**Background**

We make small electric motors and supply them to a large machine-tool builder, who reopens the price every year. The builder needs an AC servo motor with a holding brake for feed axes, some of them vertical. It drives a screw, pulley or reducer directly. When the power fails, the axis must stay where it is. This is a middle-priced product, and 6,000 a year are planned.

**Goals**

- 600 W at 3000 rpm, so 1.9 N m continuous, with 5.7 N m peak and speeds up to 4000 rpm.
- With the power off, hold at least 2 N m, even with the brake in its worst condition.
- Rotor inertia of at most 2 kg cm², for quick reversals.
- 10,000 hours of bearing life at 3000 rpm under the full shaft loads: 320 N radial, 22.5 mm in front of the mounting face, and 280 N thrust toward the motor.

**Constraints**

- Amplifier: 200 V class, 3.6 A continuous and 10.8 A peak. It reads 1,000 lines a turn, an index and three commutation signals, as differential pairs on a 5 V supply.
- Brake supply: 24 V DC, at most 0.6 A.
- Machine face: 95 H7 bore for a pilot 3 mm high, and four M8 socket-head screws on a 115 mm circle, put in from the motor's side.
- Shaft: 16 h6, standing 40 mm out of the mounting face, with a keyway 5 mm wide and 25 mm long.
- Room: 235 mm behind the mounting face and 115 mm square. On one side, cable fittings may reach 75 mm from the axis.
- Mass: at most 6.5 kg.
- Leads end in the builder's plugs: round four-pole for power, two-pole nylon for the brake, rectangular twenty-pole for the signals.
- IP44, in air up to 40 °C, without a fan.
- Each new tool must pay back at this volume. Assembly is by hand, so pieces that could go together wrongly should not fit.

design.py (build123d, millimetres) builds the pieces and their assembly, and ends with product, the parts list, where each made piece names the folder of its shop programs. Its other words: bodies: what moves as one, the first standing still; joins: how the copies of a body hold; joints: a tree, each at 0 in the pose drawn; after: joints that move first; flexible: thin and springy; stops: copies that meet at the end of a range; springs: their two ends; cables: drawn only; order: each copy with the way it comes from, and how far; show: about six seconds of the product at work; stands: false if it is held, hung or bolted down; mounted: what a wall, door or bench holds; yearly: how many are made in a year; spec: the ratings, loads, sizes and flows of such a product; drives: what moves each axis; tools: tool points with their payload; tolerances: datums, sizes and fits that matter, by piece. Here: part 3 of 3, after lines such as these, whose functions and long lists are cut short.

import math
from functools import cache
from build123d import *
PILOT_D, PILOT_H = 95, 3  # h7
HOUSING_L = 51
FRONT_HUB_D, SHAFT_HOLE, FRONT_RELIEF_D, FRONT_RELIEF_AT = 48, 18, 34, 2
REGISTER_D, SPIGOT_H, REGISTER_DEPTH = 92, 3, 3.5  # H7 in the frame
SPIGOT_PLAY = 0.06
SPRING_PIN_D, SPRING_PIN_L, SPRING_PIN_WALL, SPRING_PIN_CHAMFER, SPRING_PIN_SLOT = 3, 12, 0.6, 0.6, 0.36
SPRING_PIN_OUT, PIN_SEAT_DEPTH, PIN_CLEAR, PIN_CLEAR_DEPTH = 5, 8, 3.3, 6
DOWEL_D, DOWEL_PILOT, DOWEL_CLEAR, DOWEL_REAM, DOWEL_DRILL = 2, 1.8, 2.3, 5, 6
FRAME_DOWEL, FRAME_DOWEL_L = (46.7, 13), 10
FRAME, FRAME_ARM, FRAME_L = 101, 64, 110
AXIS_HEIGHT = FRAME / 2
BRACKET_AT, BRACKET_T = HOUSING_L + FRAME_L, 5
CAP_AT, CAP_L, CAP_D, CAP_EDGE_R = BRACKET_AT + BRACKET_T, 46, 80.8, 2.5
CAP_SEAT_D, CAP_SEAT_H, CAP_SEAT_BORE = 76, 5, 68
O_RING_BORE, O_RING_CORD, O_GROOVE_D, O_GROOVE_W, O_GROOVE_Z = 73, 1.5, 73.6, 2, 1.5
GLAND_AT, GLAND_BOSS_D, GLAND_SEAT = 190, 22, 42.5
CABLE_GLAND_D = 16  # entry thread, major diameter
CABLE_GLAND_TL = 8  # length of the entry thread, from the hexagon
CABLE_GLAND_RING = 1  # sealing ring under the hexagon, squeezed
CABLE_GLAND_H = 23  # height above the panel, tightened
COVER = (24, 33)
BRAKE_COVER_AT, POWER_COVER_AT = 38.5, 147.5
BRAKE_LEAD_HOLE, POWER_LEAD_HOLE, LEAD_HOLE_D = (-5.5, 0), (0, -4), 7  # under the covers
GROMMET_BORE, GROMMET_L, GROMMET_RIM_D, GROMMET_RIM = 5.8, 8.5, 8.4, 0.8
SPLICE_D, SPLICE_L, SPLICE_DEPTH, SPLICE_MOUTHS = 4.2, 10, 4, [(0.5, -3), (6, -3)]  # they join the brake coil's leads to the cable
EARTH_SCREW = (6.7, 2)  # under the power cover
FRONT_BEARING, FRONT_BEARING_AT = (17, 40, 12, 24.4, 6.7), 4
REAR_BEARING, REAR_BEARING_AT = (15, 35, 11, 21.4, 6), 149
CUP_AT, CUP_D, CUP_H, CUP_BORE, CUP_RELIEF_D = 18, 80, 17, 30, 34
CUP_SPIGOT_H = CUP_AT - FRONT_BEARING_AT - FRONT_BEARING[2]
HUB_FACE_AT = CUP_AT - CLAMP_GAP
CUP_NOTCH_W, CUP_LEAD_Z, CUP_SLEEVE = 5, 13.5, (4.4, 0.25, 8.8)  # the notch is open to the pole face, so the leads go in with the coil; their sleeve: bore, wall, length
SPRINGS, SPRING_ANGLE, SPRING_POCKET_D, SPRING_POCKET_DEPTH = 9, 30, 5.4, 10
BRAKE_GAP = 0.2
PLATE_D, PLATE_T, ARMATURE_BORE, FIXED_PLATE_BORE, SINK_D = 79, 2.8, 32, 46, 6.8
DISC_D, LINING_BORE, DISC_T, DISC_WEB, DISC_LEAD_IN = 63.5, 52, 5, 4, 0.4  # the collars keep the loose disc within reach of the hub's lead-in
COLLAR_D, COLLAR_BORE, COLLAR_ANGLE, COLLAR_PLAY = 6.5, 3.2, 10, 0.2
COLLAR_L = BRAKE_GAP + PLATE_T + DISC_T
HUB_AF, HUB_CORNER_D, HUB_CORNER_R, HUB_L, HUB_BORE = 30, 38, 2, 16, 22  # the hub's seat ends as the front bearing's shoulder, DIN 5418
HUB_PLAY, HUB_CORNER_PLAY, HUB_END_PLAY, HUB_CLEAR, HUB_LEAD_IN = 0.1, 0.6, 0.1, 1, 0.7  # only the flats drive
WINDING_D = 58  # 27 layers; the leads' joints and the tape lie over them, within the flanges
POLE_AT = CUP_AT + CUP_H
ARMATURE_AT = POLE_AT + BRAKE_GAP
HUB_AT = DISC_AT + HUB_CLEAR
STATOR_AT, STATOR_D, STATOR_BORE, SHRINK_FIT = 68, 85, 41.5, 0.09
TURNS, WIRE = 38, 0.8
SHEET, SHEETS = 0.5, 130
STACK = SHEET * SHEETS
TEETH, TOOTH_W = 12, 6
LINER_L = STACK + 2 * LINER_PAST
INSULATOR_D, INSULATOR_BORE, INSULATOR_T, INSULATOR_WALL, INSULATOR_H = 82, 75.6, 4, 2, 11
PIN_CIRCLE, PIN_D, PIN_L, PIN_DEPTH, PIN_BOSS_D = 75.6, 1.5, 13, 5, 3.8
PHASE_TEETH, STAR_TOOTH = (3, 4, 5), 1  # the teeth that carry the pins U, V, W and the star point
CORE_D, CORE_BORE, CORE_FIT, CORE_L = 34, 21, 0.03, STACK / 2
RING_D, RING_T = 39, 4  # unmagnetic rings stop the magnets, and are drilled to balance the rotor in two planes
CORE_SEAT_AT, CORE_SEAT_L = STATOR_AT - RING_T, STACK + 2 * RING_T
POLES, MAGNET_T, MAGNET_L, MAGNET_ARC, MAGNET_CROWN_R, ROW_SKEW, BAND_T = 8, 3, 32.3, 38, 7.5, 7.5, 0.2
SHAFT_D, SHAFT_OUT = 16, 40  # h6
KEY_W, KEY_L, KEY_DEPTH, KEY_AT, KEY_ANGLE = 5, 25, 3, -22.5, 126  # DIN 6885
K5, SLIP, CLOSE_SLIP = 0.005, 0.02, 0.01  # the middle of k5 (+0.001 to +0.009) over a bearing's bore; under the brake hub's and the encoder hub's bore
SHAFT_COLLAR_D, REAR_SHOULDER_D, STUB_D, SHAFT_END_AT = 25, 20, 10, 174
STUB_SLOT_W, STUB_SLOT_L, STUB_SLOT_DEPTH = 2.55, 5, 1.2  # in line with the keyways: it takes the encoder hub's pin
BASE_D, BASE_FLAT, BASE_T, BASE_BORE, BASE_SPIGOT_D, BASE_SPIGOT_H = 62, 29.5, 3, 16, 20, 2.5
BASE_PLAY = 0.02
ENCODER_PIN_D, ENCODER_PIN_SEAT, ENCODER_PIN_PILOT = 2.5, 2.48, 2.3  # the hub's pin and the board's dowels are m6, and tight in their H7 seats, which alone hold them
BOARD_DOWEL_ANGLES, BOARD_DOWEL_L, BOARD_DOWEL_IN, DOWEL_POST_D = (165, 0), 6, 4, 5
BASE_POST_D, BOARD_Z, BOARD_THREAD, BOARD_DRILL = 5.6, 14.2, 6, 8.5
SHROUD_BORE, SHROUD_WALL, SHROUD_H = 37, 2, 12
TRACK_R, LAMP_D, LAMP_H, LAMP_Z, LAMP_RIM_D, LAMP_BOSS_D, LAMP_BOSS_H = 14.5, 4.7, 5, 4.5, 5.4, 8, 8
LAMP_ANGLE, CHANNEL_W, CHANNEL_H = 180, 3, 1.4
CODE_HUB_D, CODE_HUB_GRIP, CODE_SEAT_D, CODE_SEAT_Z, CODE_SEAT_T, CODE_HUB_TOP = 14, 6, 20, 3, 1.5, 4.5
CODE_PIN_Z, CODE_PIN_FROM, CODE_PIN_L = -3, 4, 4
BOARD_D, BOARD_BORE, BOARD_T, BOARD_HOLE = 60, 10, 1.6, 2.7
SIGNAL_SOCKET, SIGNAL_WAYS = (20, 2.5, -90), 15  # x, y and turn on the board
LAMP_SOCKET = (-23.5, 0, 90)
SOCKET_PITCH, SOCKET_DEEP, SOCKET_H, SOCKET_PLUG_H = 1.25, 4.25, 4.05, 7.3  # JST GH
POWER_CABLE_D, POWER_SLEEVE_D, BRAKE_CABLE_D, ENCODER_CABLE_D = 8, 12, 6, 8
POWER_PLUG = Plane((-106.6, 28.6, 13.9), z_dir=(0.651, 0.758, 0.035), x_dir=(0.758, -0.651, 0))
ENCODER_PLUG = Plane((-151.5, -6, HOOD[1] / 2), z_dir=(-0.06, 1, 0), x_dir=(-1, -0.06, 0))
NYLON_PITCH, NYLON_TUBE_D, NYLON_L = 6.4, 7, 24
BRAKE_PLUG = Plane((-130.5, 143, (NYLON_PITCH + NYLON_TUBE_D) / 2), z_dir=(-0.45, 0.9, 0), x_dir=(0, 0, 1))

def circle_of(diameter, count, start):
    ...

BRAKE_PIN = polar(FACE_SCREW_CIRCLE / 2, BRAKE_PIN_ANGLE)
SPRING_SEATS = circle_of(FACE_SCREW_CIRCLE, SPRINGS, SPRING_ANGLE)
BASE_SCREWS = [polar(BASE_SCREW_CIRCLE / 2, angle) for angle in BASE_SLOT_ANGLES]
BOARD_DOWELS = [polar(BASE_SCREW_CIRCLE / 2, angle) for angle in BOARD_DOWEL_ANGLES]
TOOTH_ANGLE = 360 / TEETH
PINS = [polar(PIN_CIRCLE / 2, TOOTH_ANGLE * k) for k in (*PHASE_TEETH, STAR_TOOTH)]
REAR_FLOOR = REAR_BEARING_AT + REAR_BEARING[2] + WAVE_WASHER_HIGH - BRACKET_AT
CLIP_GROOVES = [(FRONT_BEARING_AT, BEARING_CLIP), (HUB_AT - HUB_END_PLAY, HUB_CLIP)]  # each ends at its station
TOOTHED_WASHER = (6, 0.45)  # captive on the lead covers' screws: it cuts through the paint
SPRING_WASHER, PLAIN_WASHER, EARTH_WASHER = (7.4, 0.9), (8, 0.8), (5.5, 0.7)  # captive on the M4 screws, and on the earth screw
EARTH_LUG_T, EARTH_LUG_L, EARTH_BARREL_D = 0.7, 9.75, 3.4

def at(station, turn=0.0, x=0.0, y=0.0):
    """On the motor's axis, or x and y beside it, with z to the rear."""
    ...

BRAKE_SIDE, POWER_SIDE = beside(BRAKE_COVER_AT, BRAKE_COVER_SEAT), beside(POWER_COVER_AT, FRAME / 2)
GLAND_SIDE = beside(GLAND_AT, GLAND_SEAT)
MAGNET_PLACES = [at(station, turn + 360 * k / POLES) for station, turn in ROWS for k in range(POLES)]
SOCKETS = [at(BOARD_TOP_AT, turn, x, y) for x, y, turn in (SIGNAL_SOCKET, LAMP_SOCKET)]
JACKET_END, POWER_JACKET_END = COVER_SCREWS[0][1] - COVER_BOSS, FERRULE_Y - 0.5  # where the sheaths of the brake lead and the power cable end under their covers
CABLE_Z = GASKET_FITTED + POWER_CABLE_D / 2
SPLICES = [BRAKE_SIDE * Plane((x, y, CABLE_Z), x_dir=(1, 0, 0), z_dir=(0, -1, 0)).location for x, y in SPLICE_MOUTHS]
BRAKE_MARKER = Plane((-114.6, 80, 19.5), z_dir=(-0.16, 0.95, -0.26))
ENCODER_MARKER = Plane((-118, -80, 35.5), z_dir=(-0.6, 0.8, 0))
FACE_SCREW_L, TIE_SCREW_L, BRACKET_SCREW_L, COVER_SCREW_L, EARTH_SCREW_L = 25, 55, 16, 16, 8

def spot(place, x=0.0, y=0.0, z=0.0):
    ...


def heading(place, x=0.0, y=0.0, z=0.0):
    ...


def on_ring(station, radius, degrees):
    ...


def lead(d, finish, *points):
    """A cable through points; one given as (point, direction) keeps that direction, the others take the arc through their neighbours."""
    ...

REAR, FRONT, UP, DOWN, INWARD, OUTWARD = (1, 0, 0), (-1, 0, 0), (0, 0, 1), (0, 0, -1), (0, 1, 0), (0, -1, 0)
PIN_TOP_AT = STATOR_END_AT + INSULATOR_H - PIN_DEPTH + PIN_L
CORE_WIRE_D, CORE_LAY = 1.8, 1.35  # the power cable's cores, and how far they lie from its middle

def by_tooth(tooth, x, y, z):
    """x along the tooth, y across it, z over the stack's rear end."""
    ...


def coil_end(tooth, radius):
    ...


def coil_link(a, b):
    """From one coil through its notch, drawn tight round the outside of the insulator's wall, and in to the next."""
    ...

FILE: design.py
def to_pin(tooth, pin):
    """A coil's end to a terminal pin; from a neighbouring tooth it lies on the top of the wall."""
    z, side = INSULATOR_H + WIRE / 2, tooth - pin
    if not side:
        return lead(WIRE, "copper", coil_end(tooth, 30), by_tooth(tooth, 33, 0, z - 0.4), by_tooth(pin, PIN_CIRCLE / 2 - PIN_D / 2, 0, z + 0.3))
    return lead(WIRE, "copper", coil_end(tooth, 31), by_tooth(tooth, 35.5, -3.5 * side, z), by_tooth(pin + side / 2, (INSULATOR_BORE + INSULATOR_WALL) / 2, 0, z),
                by_tooth(pin, PIN_CIRCLE / 2, side * PIN_D / 2, z))


def phase_wires(first):
    """One unbroken wire: from the phase's pin through its four coils to the star point. The varnish bonds it to the insulator."""
    teeth = range(first, first + TEETH, 3)
    return [to_pin(first, first), *[coil_link(a, b) for a, b in zip(teeth, teeth[1:])], to_pin(teeth[-1] % TEETH, STAR_TOOTH)]


def power_core(phase, colour, start, entry, lane):
    """From the end of the sheath through the frame's wall, and round behind the coil heads to a terminal pin."""
    pin, hole = PHASE_TEETH[phase] * TOOTH_ANGLE, (POWER_LEAD_HOLE[0] + entry[0], POWER_LEAD_HOLE[1] + entry[1])
    level = POWER_COVER_AT + hole[0]
    way = [(on_ring(level, lane, angle), heading(at(0, angle), y=-1)) for angle in range(170, int(pin) + 15, -25)]
    return lead(CORE_WIRE_D, colour, (spot(POWER_SIDE, start[0], POWER_JACKET_END, CABLE_Z + start[1]), DOWN), (spot(POWER_SIDE, *hole, -1.5), INWARD), (spot(POWER_SIDE, *hole, -GROMMET_L), INWARD),
                *way, on_ring(PIN_TOP_AT - 3, PIN_CIRCLE / 2 - PIN_D / 2, pin))


def earth_core():
    """It lies in a loop with 15 of slack, more than the phases have, and so is the last to take a pull."""
    x, mouth, turn = EARTH_SCREW[0], EARTH_SCREW[1] - EARTH_LUG_L, -9
    return lead(CORE_WIRE_D, "green plastic", (spot(POWER_SIDE, 0, POWER_JACKET_END, CABLE_Z + CORE_LAY), DOWN), (spot(POWER_SIDE, -1.2, turn + 1, 7.6), DOWN),
                (spot(POWER_SIDE, (x - 1.2) / 2, turn - 4, 4.7), heading(POWER_SIDE, 1, 0, -0.7)), (spot(POWER_SIDE, x, turn + 1, EARTH_BARREL_D / 2), UP), (spot(POWER_SIDE, x, mouth + 1, EARTH_BARREL_D / 2), UP))


def brake_core(colour, side, splice, *over):
    """The coil's lead to its splice, and the cable's core from there to the plug."""
    station = CUP_AT + CUP_LEAD_Z
    return [lead(1.4, colour, (spot(at(station), -WINDING_D / 2, side), OUTWARD), (spot(BRAKE_SIDE, station - BRAKE_COVER_AT, side, 0), OUTWARD), *[spot(BRAKE_SIDE, *p) for p in over],
                 (spot(splice, y=0.7), DOWN), (spot(splice, y=0.7, z=SPLICE_DEPTH), DOWN)),
            lead(1.4, colour, (spot(BRAKE_SIDE, side, JACKET_END, CABLE_Z), DOWN), (spot(splice, y=-0.7), DOWN), (spot(splice, y=-0.7, z=SPLICE_DEPTH), DOWN)),
            lead(1.4, colour, (BRAKE_TAIL + Vector(0, 0, side), BRAKE_TAIL_WAY), (spot(BRAKE_PLUG.location, math.copysign(NYLON_PITCH / 2, side), 0, 6), BRAKE_PLUG.z_dir))]


def lamp_wire(colour, side):
    def along(radius, z, aside=0):
        return spot(at(CAP_AT + z, LAMP_ANGLE), radius, side - aside)
    return lead(0.6, colour, (along(TRACK_R - 1, LAMP_Z), FRONT), (along(TRACK_R + 3, CHANNEL_H / 2), (0, -1, 0)), (along(BASE_D / 2 - 1, CHANNEL_H / 2), (0, -1, 0)),
                (along(BASE_D / 2 + 1.6, 4), REAR), (along(BASE_D / 2 + 1.6, BOARD_Z + BOARD_T + SOCKET_PLUG_H, 4), REAR),
                (along((BASE_D / 2 + 1.6 - LAMP_SOCKET[0]) / 2, BOARD_Z + BOARD_T + SOCKET_PLUG_H + 4.5, 3), (0, 1, -0.4)), (along(-LAMP_SOCKET[0], BOARD_Z + BOARD_T + SOCKET_PLUG_H), FRONT))


BRAKE_TAIL, BRAKE_TAIL_WAY = Vector(-122.4, 117.3, 12.4), Vector(-0.25, 1, -0.15)
SLEEVE_START = (Vector(134.7, -68, 82.5), Vector(-0.8, -0.58, 0.03))

# Supply, all from the amplifier's cabinet, which holds the fuses and the overload trip:
#   U, V, W: 112 V and 3.6 A at the rated point, 200 V and 10.8 A at most: power plug (16 A), power cable 4 x 0.75 mm2, terminal pins
#   Earth: power plug, green core, lug on the frame's unpainted seat; the lead covers by their stops and toothed washers
#   Brake: 24 V DC, 0.46 A, through the machine's stop contact and surge absorber: brake plug, grey cable 2 x 0.5 mm2, splices, brake coil
#   Encoder: 5 V DC, 0.2 A, and A, B, Z, U, V, W as RS-422 pairs: encoder plug, shielded cable, signal socket; the board feeds the LED
CABLES = [
    lead(POWER_CABLE_D, "#33322e rubber", (spot(POWER_SIDE, 0, POWER_JACKET_END, CABLE_Z), UP), (spot(POWER_SIDE, 0, COVER[1] / 2, CABLE_Z), UP), (144.2, -59, 77.5), SLEEVE_START),
    lead(POWER_SLEEVE_D, "#3a3a38 plastic", SLEEVE_START, (104, -87.4, 77), (68.5, -107.6, 67), (40, -124, 59), (23, -137, 49), (9, -146.5, 37), (-6, -153, 24), (-45, -156, 9),
         (-95, -128, 6.7), (-135, -78, 7), (-145, -38, 11.5), (-136, -14, 13), (spot(POWER_PLUG.location, z=-14), POWER_PLUG.z_dir), (spot(POWER_PLUG.location, z=12), POWER_PLUG.z_dir)),
    lead(BRAKE_CABLE_D, "#8e8e7e plastic", (spot(BRAKE_SIDE, 0, JACKET_END, CABLE_Z), UP), (spot(BRAKE_SIDE, 0, COVER[1] / 2, CABLE_Z), UP), (36.3, -56.3, 76.5), (32.3, -63.9, 81.7), (26.1, -77.7, 81.5),
         (15.2, -96.5, 76.9), (1.5, -113, 69.7), (-11, -124.8, 62.3), (-20.8, -131.6, 55.6), (-31, -136.5, 46.8), (-40, -138, 37.5), (-65, -131, 21), (-100, -100, 17), (-118.8, -55.2, 18.4), (-115.7, -36.2, 26.9), (-112.9, -16.6, 33.3),
         (-110.7, 11.8, 36.9), (-110.8, 46.9, 30.9), (BRAKE_MARKER.origin, BRAKE_MARKER.z_dir), (spot(BRAKE_MARKER.location, z=7), BRAKE_MARKER.z_dir), (BRAKE_TAIL, BRAKE_TAIL_WAY)),
    lead(ENCODER_CABLE_D, "#3c3d3c plastic", (spot(GLAND_SIDE, z=CABLE_GLAND_RING - CABLE_GLAND_TL), OUTWARD), (spot(GLAND_SIDE, z=CABLE_GLAND_H - 1.5), OUTWARD), (184.5, -74.5, 52.5), (163, -84.5, 56), (135.3, -96.5, 58.5), (81.1, -119.7, 61), (45.4, -135.4, 60),
         (17.5, -144.1, 56.5), (-6, -148, 51.5), (-23.5, -147.7, 48), (-42, -143.6, 43.5), (-85, -122, 37.5), (ENCODER_MARKER.origin, ENCODER_MARKER.z_dir), (spot(ENCODER_MARKER.location, z=7), ENCODER_MARKER.z_dir),
         (-136.5, -56, 38.5), (-168, -38, 36), (-207, -44, 26), (-225, -76, 18), (-207, -107, 10), (-173, -103, 5), (-159, -73, 4.3), (-156.5, -42, 5), (spot(ENCODER_PLUG.location, z=-10), ENCODER_PLUG.z_dir), (spot(ENCODER_PLUG.location, z=8), ENCODER_PLUG.z_dir)),
    lead(4, "blue plastic", (spot(GLAND_SIDE, z=CABLE_GLAND_RING - CABLE_GLAND_TL), INWARD), spot(at(GLAND_AT + 5.5), -18, -4.5), (spot(at(GLAND_AT + 13.5), SIGNAL_SOCKET[0] - 14), (0, 1, 0.25)), (spot(SOCKETS[0], z=SOCKET_PLUG_H), FRONT)),
    power_core(0, "red plastic", (CORE_LAY, 0), (1.5, -0.8), 32), power_core(1, "white plastic", (-CORE_LAY, 0), (-1.5, -0.8), 33), power_core(2, "black plastic", (0, -CORE_LAY), (0, 1.1), 35.5),
    earth_core(),
    *brake_core("black plastic", 1.4, SPLICES[1], (-4.2, 3.2, 6), (2, 3, 7.3)), *brake_core("white plastic", -1.4, SPLICES[0], (-5.6, -0.4, 4), (-2, 0.2, 5.9)),
    lamp_wire("red plastic", -0.6), lamp_wire("black plastic", 0.6),  # the anode to way 2 of the LED socket, the cathode to way 1, which is ground
    *[wire for first in PHASE_TEETH for wire in phase_wires(first)],
]


# ---------------------------------------------------------------- product

def copies(name, count):
    return [f"{name}-{k + 1}" for k in range(count)]


def made(name, material, finish, **more):
    return {name: {"folder": name.lower().replace(" ", "_"), "material": material, "finish": finish, **more}}


def put(names, way=None, travel=20, **more):
    return {"put": [names] if isinstance(names, str) else names, **({"from": list(way), "travel": travel} if way else {}), **more}


def sems(length, washers, words, d=4, pitch=0.7, head="pan", finish="#b89a55 zinc steel"):
    return {"bought": f"JIS B1188 {head} head screw M{d}x{length}, cross recess, with captive {words}", "material": "steel", "finish": finish,
            "threads": [{"male": True, "d": d, "pitch": pitch, "from": [0, 0, 0], "to": [0, 0, sum(t for _, t in washers) - length]}]}


def round_fit(diameter, z, size, position=0.03, ra=1.6):
    return {"at": [diameter / 2, 0, z], "size": size, "position": position, "ra": ra}


def face_fit(radius, z, place):
    return {"at": [radius, 0, z], "place": place}


def hole_fit(place, z, diameter, size, position):
    return {"at": [*place, z], "d": diameter, "size": size, "position": position}


def bearing(number, sizes, grams):
    """C3: after a k5 seat has taken 0.007 of it, 0.011 of radial play is left on average."""
    return {"bought": f"ball bearing {number}-2Z/C3, {sizes[0]} x {sizes[1]} x {sizes[2]}", "material": "bearing steel 100Cr6", "finish": "bright steel", "grams": grams}


def square_fit(across, z, place):
    return [{"at": [x, y, z], "place": place} for x, y in circle_of(across, 4, 45)]


def thickness_held(radius, thickness, band, *more):
    return {"general": "ISO 2768-mK", "datums": [[radius, 0, 0]], "features": [*[face_fit(radius, z, band / 2) for z in (0, thickness)], *more]}


GREY = "#7d827d paint"
LAMINATIONS, MAGNETS = copies("Stator lamination", SHEETS), copies("Rotor magnet", 2 * POLES)
KEY_WAY = tuple(heading(at(0, KEY_ANGLE), x=1))
GLAND_NAME = "cable gland M16 x 1.5, cable 4.5 to 10 mm, nylon, IP68"
POWER_PLUG_NAME = "circular cable plug C16-1, 3 poles and earth, 400 V 16 A"

product = {
    "name": "AC servo motor with brake and encoder, 600 W (HA-FE63B)",
    "yearly": 6000,
    "pieces": {
        **made("Front housing", "aluminium A380", GREY),
        **made("Frame", "aluminium 6063-T6", GREY),
        **made("Rear bracket", "aluminium A380", GREY),
        **made("Encoder cover", "aluminium A380", GREY),
        **made("Lead cover", "aluminium A380", GREY),
        **made("Lead gasket", "rubber NBR", "black rubber"),
        **made("Nameplate", "PET", "#bcd8ee plastic"),
        **made("Stator lamination", "electrical steel M400-50A", "grey steel"),
        **made("End insulator", "PBT-GF30 V0", "black plastic"),
        **made("Slot liner", "PET", "white plastic", flexible=True),
        **made("Slot wedge", "PET", "#e6dfc0 plastic"),
        **made("Shaft", "steel C45", "bright steel"),
        **made("Rotor core", "sintered steel", "steel"),
        **made("Balance ring", "sintered stainless steel", "steel"),
        **made("Brake field cup", "mild steel S235", "zinc steel"),
        **made("Brake bobbin", "PBT-GF30 V0", "black plastic"),
        **made("Brake spring", "spring steel", "spring steel"),
        **made("Brake armature", "steel DC01", "zinc steel"),
        **made("Friction disc", "bakelite", "#4a4036 plastic"),
        **made("Brake collar", "sintered steel", "steel"),
        **made("Brake plate", "steel DC01", "zinc steel"),
        **made("Brake hub", "sintered steel", "steel"),
        **made("Encoder base", "aluminium A380", "aluminium"),
        **made("Encoder hub", "aluminium 6061-T6", "aluminium"),
        **made("Encoder board", "FR4", "green plastic"),
        "Stator coil": {"bought": f"enamelled copper wire {WIRE} mm, grade 2, 6.4 m: {TURNS} turns wound on the tooth", "material": "copper", "finish": "copper", "grams": 29},
        "Brake coil": {"bought": "enamelled copper wire 0.25 mm, 145 m: 900 turns, 51 ohms, 24 V 11 W, for 2.3 N m", "material": "copper", "finish": "copper", "grams": 64},
        "Coil potting": {"bought": "epoxy potting resin, class F", "material": "epoxy resin", "finish": "black plastic", "grams": 2.5},
        "Coil lead sleeve": {"bought": "silicone insulating sleeve, bore 4.4, wall 0.25", "material": "silicone", "finish": "white rubber", "grams": 0.05},
        "Terminal pin": {"bought": "tinned brass terminal pin 1.5 x 13", "material": "brass", "finish": "tin", "grams": 0.2},
        "Rotor magnet": {"bought": "NdFeB N35SH arc magnet, 3 x 11.5 x 32.3, nickel plated", "material": "neodymium magnet", "finish": "nickel", "grams": 6.9},
        "Magnet band": {"bought": "resin-impregnated glass banding tape 0.2 mm", "material": "glass fibre tape", "finish": "#cdbf8a plastic", "grams": 1.5},
        "Front bearing inner ring": bearing(6203, FRONT_BEARING, 18),
        "Front bearing outer ring": bearing(6203, FRONT_BEARING, 47),
        "Rear bearing inner ring": bearing(6202, REAR_BEARING, 13),
        "Rear bearing outer ring": bearing(6202, REAR_BEARING, 32),
        "Bearing circlip": {"bought": "shaft circlip DIN 471 17 x 1, groove 16.2 x 1.1", "material": "spring steel", "finish": "blackened spring steel", "grams": 0.83},
        "Hub circlip": {"bought": "shaft circlip DIN 471 22 x 1.2, groove 21 x 1.3", "material": "spring steel", "finish": "blackened spring steel", "grams": 1.5},
        "Wave washer": {"bought": "wave spring washer for bearing 6202, 34.6 x 29 x 0.4, 60 N", "material": "spring steel", "finish": "bright steel", "grams": 0.88, "flexible": True},
        "Hub key": {"bought": "parallel key DIN6885 A 6 x 6 x 14, steel C45", "material": "steel C45", "finish": "bright steel", "grams": 3.6},
        "Core key": {"bought": "parallel key DIN6885 A 4 x 4 x 45, steel C45", "material": "steel C45", "finish": "bright steel", "grams": 5.5},
        "Locating pin": {"bought": "slotted spring pin ISO 8752 3 x 12, heavy duty, 6.32 kN", "material": "spring steel", "finish": "oiled spring steel", "grams": 0.393, "flexible": True},
        "Frame dowel": {"bought": f"ISO2338 {DOWEL_D}x{FRAME_DOWEL_L}"},
        "Encoder hub pin": {"bought": f"ISO2338 {ENCODER_PIN_D}x{CODE_PIN_L}"},
        "Board dowel": {"bought": f"ISO2338 {ENCODER_PIN_D}x{BOARD_DOWEL_L}"},
        "V-ring seal": {"bought": "V-ring axial shaft seal V-16A, NBR", "material": "rubber NBR", "finish": "black rubber", "grams": 0.8},
        "Cover O-ring": {"bought": f"ORING {O_RING_BORE}x{O_RING_CORD}", "material": "rubber NBR"},
        "Encoder LED": {"bought": "infrared LED 850 nm 20 mA, TO-18 with collimating lens", "material": "steel", "finish": "nickel", "grams": 0.4},
        "Encoder disc": {"bought": "chrome-on-glass code disc 33.2 x 13 x 1, 1000 lines, index, 8-pole commutation tracks", "material": "glass", "finish": "clear", "grams": 1.8},
        "Encoder shim": {"bought": "shim ring 4 x 8 x 0.5, steel, DIN 988", "material": "steel", "finish": "bright steel", "grams": 0.15},
        "Signal socket": {"bought": "JST GH header BM15B-GHS-TBT, 15 ways", "material": "PA6", "finish": "white plastic", "grams": 0.6},
        "Signal plug": {"bought": "JST GH crimp housing GHR-15V-S, 15 ways", "material": "PBT-GF30", "finish": "white plastic", "grams": 0.4},
        "LED socket": {"bought": "JST GH header BM02B-GHS-TBT, 2 ways", "material": "PA6", "finish": "white plastic", "grams": 0.15},
        "LED plug": {"bought": "JST GH crimp housing GHR-02V-S, 2 ways", "material": "PBT-GF30", "finish": "white plastic", "grams": 0.1},
        "Cable gland body": {"bought": GLAND_NAME, "material": "PA6", "finish": "#6c706e plastic", "grams": 3.3,
                             "threads": [{"male": True, "d": CABLE_GLAND_D, "pitch": 1.5, "from": [0, 0, CABLE_GLAND_RING], "to": [0, 0, CABLE_GLAND_RING - CABLE_GLAND_TL]}]},
        "Cable gland seal": {"bought": GLAND_NAME, "material": "rubber", "finish": "black rubber", "grams": 1},
        "Cable gland dome nut": {"bought": GLAND_NAME, "material": "PA6", "finish": "#6c706e plastic", "grams": 2.1},
        "Face screw": sems(FACE_SCREW_L, (PLAIN_WASHER, SPRING_WASHER), "spring and plain washers"),
        "Tie screw": sems(TIE_SCREW_L, (SPRING_WASHER,), "spring washer"),
        "Bracket screw": sems(BRACKET_SCREW_L, (SPRING_WASHER,), "spring washer"),
        "Lead cover screw, thread lock": sems(COVER_SCREW_L, (TOOTHED_WASHER,), "toothed washer", 3, 0.5, "binding", "#55554f zinc steel"),
        "Encoder cover screw, thread lock": {"bought": "ISO7045 M3x8"},
        "Encoder base screw, thread lock": {"bought": "ISO7045 M3x8"},
        "Earth screw": sems(EARTH_SCREW_L, (EARTH_WASHER,), "spring washer", 3, 0.5),
        "Board screw, thread lock": {"bought": "ISO7045 M2.5x6"},
        "Brake plate screw, thread lock": {"bought": "ISO10642 M3x16"},
        "Encoder hub screw, thread lock": {"bought": "ISO4762 M4x12"},
        "Earth lug": {"bought": "crimp ring terminal R1.25-3, tinned copper", "material": "copper", "finish": "tin", "grams": 0.5},
        "Cable ferrule": {"bought": "crimp ferrule for an 8 mm cable, cable clamp of brass, crimped to a hexagon of 8.8 x 3.5", "material": "brass", "finish": "brass", "grams": 0.7},
        "Lead grommet": {"bought": "sleeve grommet for a 7 mm hole, bore 5.8, neoprene", "material": "rubber CR", "finish": "black rubber", "grams": 0.2},
        "Brake lead splice": {"bought": "closed-end crimp splice connector, 2 x 0.5 mm2, in a nylon cap", "material": "PA6", "finish": "white plastic", "grams": 0.3},
        "Brake lead bush": {"bought": "neoprene cable sleeve 6 x 8 x 8", "material": "rubber CR", "finish": "black rubber", "grams": 0.25},
        "Power plug body": {"bought": POWER_PLUG_NAME, "material": "PA6", "finish": "#35342f plastic", "grams": 34},
        "Power plug ring": {"bought": POWER_PLUG_NAME, "material": "PA6", "finish": "#35342f plastic", "grams": 6},
        "Power plug nut": {"bought": POWER_PLUG_NAME, "material": "PA6", "finish": "#35342f plastic", "grams": 3},
        "Encoder plug": {"bought": "rectangular cable plug with hood, Honda MR-20, 20 poles, inlet of the encoder's 5 V DC supply", "material": "ABS", "finish": "#b3c0ba plastic", "grams": 30},
        "Brake plug": {"bought": "nylon cable plug, 2 poles, 9 A, inlet of the brake's 24 V DC supply", "material": "PA6", "finish": "#e9e4d2 plastic", "grams": 3},
        "Brake lead marker": {"bought": "PVC cable marker sleeve, 6 mm", "material": "PVC", "finish": "yellow plastic", "grams": 0.1},
        "Encoder lead marker": {"bought": "PVC cable marker sleeve, 8 mm", "material": "PVC", "finish": "yellow plastic", "grams": 0.1},
    },
    "bodies": {
        "stator": ["Front housing-1"],
        # The friction disc turns with the rotor, but floats along its hub by the brake's gap
        "rotor": ["Shaft-1", "Core key-1", *copies("Rotor core", 2), *copies("Balance ring", 2), *MAGNETS, *copies("Magnet band", 2), "Front bearing inner ring-1", "Rear bearing inner ring-1", "Bearing circlip-1", "V-ring seal-1",
                  "Brake hub-1", "Hub key-1", "Hub circlip-1", "Friction disc-1", "Encoder shim-1", "Encoder hub-1", "Encoder hub pin-1", "Encoder disc-1", "Encoder hub screw, thread lock-1"],
        "armature": ["Brake armature-1"],
    },
    "joins": [
        *[[a, b, "glue"] for a, b in zip(LAMINATIONS, LAMINATIONS[1:])],  # bonding varnish
        *[[sheet, "Frame-1", "press"] for sheet in LAMINATIONS],  # the frame is shrunk on at 150 C
        ["End insulator-1", LAMINATIONS[0], "glue"], ["End insulator-2", LAMINATIONS[-1], "glue"],  # the impregnating varnish holds these, the liners and the wedges
        *[[name, f"Stator coil-{k + 1}", "glue"] for k, name in enumerate(copies("Slot liner", TEETH))],
        *[[name, f"Stator coil-{k + 1}", "glue"] for k, name in enumerate(copies("Slot wedge", TEETH))],
        *[[name, "End insulator-2", "tie"] for name in copies("Stator coil", TEETH)],  # each is wound round its tooth over both insulators, and varnished
        *[[name, "End insulator-2", "glue"] for name in copies("Terminal pin", len(PINS))],  # epoxy, before winding
        *[[name, "Shaft-1", "press"] for name in copies("Rotor core", 2) + copies("Balance ring", 2)],  # shrunk on at 220 C, before the magnets are glued
        *[[name, f"Rotor core-{k // POLES + 1}", "glue"] for k, name in enumerate(MAGNETS)],
        ["Magnet band-1", MAGNETS[0], "glue"], ["Magnet band-2", MAGNETS[POLES], "glue"],
        ["Front bearing inner ring-1", "Shaft-1", "press"], ["Rear bearing inner ring-1", "Shaft-1", "press"],
        ["V-ring seal-1", "Shaft-1", "press"],  # it grips by its own stretch
        ["Bearing circlip-1", "Shaft-1", "snap"], ["Hub circlip-1", "Shaft-1", "snap"],
        ["Brake coil-1", "Brake bobbin-1", "tie"], ["Brake bobbin-1", "Brake field cup-1", "glue"], ["Coil potting-1", "Brake field cup-1", "glue"],
        ["Coil lead sleeve-1", "Brake field cup-1", "glue"],
        ["Locating pin-1", "Brake field cup-1", "press"], ["Frame dowel-1", "Frame-1", "press"],
        ["Encoder hub pin-1", "Encoder hub-1", "press"], *[[name, "Encoder base-1", "press"] for name in copies("Board dowel", 2)],
        ["Encoder disc-1", "Encoder hub-1", "glue"], ["Encoder LED-1", "Encoder base-1", "glue"],
        ["Signal socket-1", "Encoder board-1", "solder"], ["LED socket-1", "Encoder board-1", "solder"],
        ["Signal plug-1", "Signal socket-1", "press"], ["LED plug-1", "LED socket-1", "press"],  # pushed in until their latches catch
        ["Lead grommet-1", "Front housing-1", "press"], ["Lead grommet-2", "Frame-1", "press"],
        ["Nameplate-1", "Frame-1", "glue"],  # self-adhesive
    ],
    "joints": [
        {"name": "brake release", "type": "slide", "on": "stator", "moves": "armature", "at": [ARMATURE_AT, 0, AXIS_HEIGHT], "axis": list(FRONT), "range": [0, BRAKE_GAP]},
        {"name": "shaft", "type": "hinge", "on": "stator", "moves": "rotor", "at": [0, 0, AXIS_HEIGHT], "axis": list(REAR), "after": {"brake release": BRAKE_GAP}},
    ],
    "stops": [{"joint": "brake release", "at": BRAKE_GAP, "between": ["Brake armature-1", "Brake field cup-1"]},
              {"joint": "brake release", "at": 0, "between": ["Brake armature-1", "Friction disc-1"]}],
    "springs": [{"copy": f"Brake spring-{k + 1}", "from": ["stator", list(spot(at(POLE_AT - SPRING_POCKET_DEPTH), x, y))], "to": ["armature", list(spot(at(ARMATURE_AT), x, y))]}
                for k, (x, y) in enumerate(SPRING_SEATS)],
    # The brake's coil pulls the armature off the disc with 330 N when hot, against springs of 200 N, which hold 4 N m at the lining's friction of 0.35, and 2.3 N m at 0.2; it is no axis, and has no drive listed
    "drives": [{"joint": "shaft", "by": ["Stator coil-1", "Rotor core-1"], "rated": 1.9, "peak": 5.7, "speed": 24000, "brake": True}],
    "tools": [{"on": "Shaft-1", "at": [KEY_AT, 0, AXIS_HEIGHT], "payload_kg": 32}],
    "cables": CABLES,
    "order": [
        {"group": "wound core", "steps": [
            put(LAMINATIONS[0]), *[put(sheet, REAR, 5) for sheet in LAMINATIONS[1:]],
            put(copies("Slot liner", TEETH), REAR, STACK + 5),
            put("End insulator-1", FRONT, 10), put("End insulator-2", REAR, 10),
            put(copies("Terminal pin", len(PINS)), REAR, 10),
            put(copies("Stator coil", TEETH), in_place="wound"),
            put(copies("Slot wedge", TEETH), FRONT, LINER_L + INSULATOR_H)]},  # then it is tested at 1500 V, and varnished
        {"group": "stator", "steps": [put("Frame-1"), put("Frame dowel-1", FRONT, 12), put("@wound core", FRONT, FRAME_L), put("Lead grommet-2", OUTWARD, 12)]},  # then the power cable's cores are soldered to the pins
        {"group": "brake coil", "steps": [put("Brake bobbin-1"), put("Brake coil-1", in_place="wound")]},
        {"group": "brake", "steps": [
            put("Brake field cup-1"), put("Locating pin-1", FRONT, 12), put("@brake coil", REAR), put("Coil lead sleeve-1", REAR, 10), put("Coil potting-1", in_place="poured"),
            put(copies("Brake spring", SPRINGS), REAR, 15), put(copies("Brake collar", 3), REAR, 10), put("Brake armature-1", REAR, 12),
            put("Friction disc-1", REAR, 10), put("Brake plate-1", REAR, 10), put(copies("Brake plate screw, thread lock", 3), REAR)]},
        {"group": "rotor", "steps": [
            put("Shaft-1"), put("Balance ring-1", REAR, 115), put("Core key-1", KEY_WAY, 15),
            put("Rotor core-1", REAR, 110), put("Rotor core-2", REAR, 80), put("Balance ring-2", REAR, 45),
            *[put(name, heading(place, x=1), 10) for name, place in zip(MAGNETS, MAGNET_PLACES)],  # unmagnetised, each between two ribs and against its ring
            put(copies("Magnet band", 2), in_place="wound"),
            put("Hub key-1", KEY_WAY, 15), put("Brake hub-1", FRONT, 100), put("Hub circlip-1", FRONT, 85),  # its lugs lie at a corner of the square, where the disc passes them
            # The rotor is now balanced to G2.5 (3 g mm in each ring), and then magnetised with a north pole on the keyways' side
            put("@brake", FRONT, 90),  # released by 24 V, so that the disc is free to find the hub's square
            put(["Front bearing inner ring-1", "Front bearing outer ring-1"], FRONT, 60), put("Bearing circlip-1", FRONT, 50),
            put(["Rear bearing inner ring-1", "Rear bearing outer ring-1"], REAR, 30)]},
        {"group": "encoder base", "steps": [put("Encoder base-1"), put(copies("Board dowel", 2), REAR, 10), put("Encoder LED-1", FRONT, 15)]},
        # The hub turns on a mandrel under a camera: the disc's tracks are centred within 0.005 and its index is set over the pin, then the glue is cured by UV
        {"group": "encoder disc", "steps": [put("Encoder hub-1"), put("Encoder hub pin-1", KEY_WAY, 10), put("Encoder disc-1", REAR, 5)]},
        {"group": "encoder board", "steps": [put("Encoder board-1"), put(["Signal socket-1", "LED socket-1"], REAR, 10)]},
        {"group": "encoder cover", "steps": [put("Encoder cover-1"), put(["Cable gland body-1", "Cable gland seal-1", "Cable gland dome nut-1"], OUTWARD, 12)]},
        {"group": "power plug", "steps": [put(["Power plug body-1", "Power plug ring-1", "Power plug nut-1"])]},
        put("Front housing-1"),
        put("@rotor", REAR, 100), put(copies("Face screw", 3), FRONT, 30),  # the brake's leads are threaded through their hole first, and drawn out as the rotor goes down onto its pin
        put("Lead grommet-1", OUTWARD, 12),  # it slides in over the leads, up to the cup's notch
        put("@stator", REAR, 130), put(copies("Tie screw", 4), FRONT, 60),
        put("Wave washer-1", REAR), put("Rear bracket-1", REAR, 35), put(copies("Bracket screw", 4), REAR),
        put("@encoder base", REAR), put(copies("Encoder base screw, thread lock", len(BASE_SCREWS)), REAR),
        put("Encoder shim-1", REAR), put("@encoder disc", REAR), put("Encoder hub screw, thread lock-1", REAR),
        put("@encoder board", REAR, 10), put(copies("Board screw, thread lock", 3), REAR, 10),  # then the motor is back-driven, the base is turned until track U meets the winding's voltage, and its screws are tightened
        put(["Signal plug-1", "LED plug-1"], REAR, 10),
        put("Cover O-ring-1", REAR, 30), put("@encoder cover", REAR, 30), put(copies("Encoder cover screw, thread lock", 4), REAR, 50),
        put("Earth lug-1", OUTWARD, 10), put("Earth screw-1", OUTWARD, 12), put("Cable ferrule-1", OUTWARD, 10),
        put(copies("Lead gasket", 2), OUTWARD, 10), put("Brake lead bush-1", OUTWARD, 10), put(copies("Brake lead splice", 2), OUTWARD, 10),
        put(copies("Lead cover", 2), OUTWARD, 15), put(copies("Lead cover screw, thread lock", 6), OUTWARD),
        put("V-ring seal-1", FRONT, 45), put("Nameplate-1", OUTWARD, 10),
        # The markers are threaded on the cables and the plugs wired to their ends; the cables themselves have no step
        put(["Brake lead marker-1", "Encoder lead marker-1"], UP), put("@power plug", UP, 40), put(["Encoder plug-1", "Brake plug-1"], UP, 30),
    ],
    "show": [{"move": {"brake release": BRAKE_GAP}, "seconds": 0.4}, {"move": {"shaft": 1080}, "seconds": 2.4}, {"move": {"shaft": 900}, "seconds": 0.8},
             {"move": {"shaft": 0}, "seconds": 2}, {"move": {"brake release": 0}, "seconds": 0.4}],
    "tolerances": {
        "Front housing": {"general": "ISO 2768-mK", "datums": [[PILOT_D / 2 + 1, 0, 0], [PILOT_D / 2, 0, -1]], "features": [
            round_fit(PILOT_D, -1, "h7"), round_fit(FRONT_BEARING[1], FRONT_BEARING_AT + 6, "H7", ra=0.8), round_fit(REGISTER_D - SPIGOT_PLAY, HOUSING_L + 1, "h7"),
            face_fit(FRONT_BEARING[1] / 2 - 1, FRONT_BEARING_AT, 0.03), face_fit(FRONT_HUB_D / 2 - 1, HUB_FACE_AT, 0.03), face_fit(REGISTER_D / 2 + 1, HOUSING_L, 0.05),
            hole_fit(BRAKE_PIN, HUB_FACE_AT - 3, PIN_CLEAR, "H12", 0.1), hole_fit(FRAME_DOWEL, HOUSING_L - 3, DOWEL_CLEAR, "H12", 0.1)]},
        "Frame": {"general": "ISO 2768-mK", "datums": [[REGISTER_D / 2 + 2, 0, 0], [REGISTER_D / 2, 0, 2]], "features": [
            round_fit(REGISTER_D, 2, "H7"), round_fit(STATOR_D, FRAME_L / 2, "JS6"), round_fit(REGISTER_D, FRAME_L - 2, "H7"), face_fit(REGISTER_D / 2 + 2, FRAME_L, 0.05),
            hole_fit(FRAME_DOWEL, 3, DOWEL_D, "H7", 0.1)]},
        "Rear bracket": {"general": "ISO 2768-mK", "datums": [[REGISTER_D / 2 + 2, 0, 0], [(REGISTER_D - SPIGOT_PLAY) / 2, 0, -1]], "features": [
            round_fit(REGISTER_D - SPIGOT_PLAY, -1, "h7"), round_fit(REAR_BEARING[1], -6, "H7", ra=0.8), round_fit(BASE_SPIGOT_D, 3, "H7"), face_fit(REAR_BEARING[1] / 2 - 2, REAR_FLOOR, 0.05),
            round_fit(CAP_SEAT_D - SPIGOT_PLAY, BRACKET_T + O_GROOVE_Z / 2, "h8", 0.1), round_fit(O_GROOVE_D, BRACKET_T + O_GROOVE_Z + O_GROOVE_W / 2, "js9", 0.1)]},
        "Encoder cover": {"general": "ISO 2768-mK", "datums": [[CAP_D / 2, 0, 0], [CAP_SEAT_D / 2, 0, 3]], "features": [round_fit(CAP_SEAT_D, 3, "H8", 0.1)]},
        "Shaft": {"general": "ISO 2768-mK", "datums": [[FRONT_BEARING[0] / 2 + 0.7, 0, FRONT_BEARING_AT + FRONT_BEARING[2]], [(FRONT_BEARING[0] + K5) / 2, 0, FRONT_BEARING_AT + 6]], "features": [
            round_fit(SHAFT_D, -7, "h6", 0.02, 0.8), round_fit(FRONT_BEARING[0] + K5, FRONT_BEARING_AT + 6, "js5", 0.015, 0.4), round_fit(CORE_BORE + CORE_FIT, CORE_SEAT_AT + RING_T / 2, "js5", 0.02, 0.8),
            round_fit(REAR_BEARING[0] + K5, REAR_BEARING_AT + 6, "js5", 0.015, 0.4), round_fit(STUB_D - CLOSE_SLIP, SHAFT_END_AT - STUB_SLOT_L - 1, "js5", 0.012, 0.4), round_fit(HUB_BORE - SLIP, POLE_AT, "js6", 0.03, 0.8),
            *[face_fit(root / 2 + 0.2, end - wide, 0.04) for end, (root, _, wide, *_) in CLIP_GROOVES], face_fit((HUB_BORE + SHAFT_COLLAR_D) / 4, HUB_AT + HUB_L, 0.04),
            face_fit(REAR_BEARING[0] / 2 + 1, REAR_BEARING_AT, 0.1), face_fit(STUB_D / 2 - 1, SHAFT_END_AT, 0.1)]},
        "Rotor core": {"general": "ISO 2768-fH", "datums": [[0, CORE_D / 2 - 2, 0], [-CORE_BORE / 2, 0, CORE_L / 2]], "features": [
            {"at": [-CORE_BORE / 2, 0, CORE_L / 2], "size": "H6", "ra": 0.8}, round_fit(CORE_D, CORE_L / 2, "js10", 0.12)]},
        "Balance ring": {"general": "ISO 2768-mK", "datums": [[CORE_D / 2, 0, 0], [CORE_BORE / 2, 0, RING_T / 2]], "features": [round_fit(CORE_BORE, RING_T / 2, "H6", ra=0.8)]},
        "Brake field cup": {"general": "ISO 2768-mK", "datums": [[FRONT_HUB_D / 2, 0, 0], [(FRONT_BEARING[1] - SPIGOT_PLAY) / 2, 0, -1]], "features": [
            round_fit(FRONT_BEARING[1] - SPIGOT_PLAY, -1, "h8"), face_fit(CUP_RELIEF_D / 2 + 1, -CUP_SPIGOT_H, 0.03), face_fit(CUP_BORE / 2 + 2, CUP_H, 0.05),
            hole_fit(BRAKE_PIN, 3, SPRING_PIN_D, "H12", 0.1)]},
        "Brake hub": {"general": "ISO 2768-fH", "datums": [[-HUB_AF / 2, 0, 0], [-HUB_BORE / 2, 0, HUB_L / 2]], "features": [
            {"at": [-HUB_BORE / 2, 0, HUB_L / 2], "size": "H7", "ra": 0.8}, *square_fit(HUB_AF, HUB_L / 2, 0.015)]},
        # These three keep the brake's gap between 0.15 and 0.25
        "Brake collar": thickness_held((COLLAR_D + COLLAR_BORE) / 4, COLLAR_L, 0.01),
        "Brake armature": thickness_held(LINING_BORE / 2, PLATE_T, 0.01),
        "Friction disc": thickness_held((DISC_D + LINING_BORE) / 4, DISC_T, 0.03, *square_fit(HUB_AF + HUB_PLAY, DISC_T / 2, 0.02)),
        # The disc runs within 0.02 of true, which is under one count, and the sensor lies within 0.1 of its tracks
        "Encoder base": {"general": "ISO 2768-mK", "datums": [[SHROUD_BORE / 2, 0, 0], [(BASE_SPIGOT_D - BASE_PLAY) / 2, 0, -1]], "features": [
            round_fit(BASE_SPIGOT_D - BASE_PLAY, -1, "h6"), *[hole_fit(place, BOARD_Z - 2, ENCODER_PIN_SEAT, "H7", 0.05) for place in BOARD_DOWELS]]},
        "Encoder hub": {"general": "ISO 2768-fH", "datums": [[STUB_D / 2 - 1.5, 0, 0], [STUB_D / 2, 0, -1]], "features": [
            round_fit(STUB_D, -1, "H6", ra=0.8), face_fit(CODE_SEAT_D / 2 - 1, CODE_SEAT_Z, 0.02),
            {"at": [(STUB_D + CODE_HUB_D) / 4, 0, CODE_PIN_Z], "d": ENCODER_PIN_SEAT, "size": "H7"}]},
    },
    "stands": False, "mounted": ["Front housing-1"],
    "spec": {"grams": 5600, "volts": 200, "watts": 600, "ip": 44, "rpm": 3000,
             "mates": [["Front housing-1", "PCD 115"]],
             "loads": [{"on": "Shaft-1", "newtons": 320, "way": [0, 0, -1], "at": [KEY_AT, 0, AXIS_HEIGHT]},
                       {"on": "Shaft-1", "newtons": 280, "way": list(REAR), "at": [-SHAFT_OUT, 0, AXIS_HEIGHT]},
                       {"joint": "shaft", "newton_metres": 5.7}]},
}
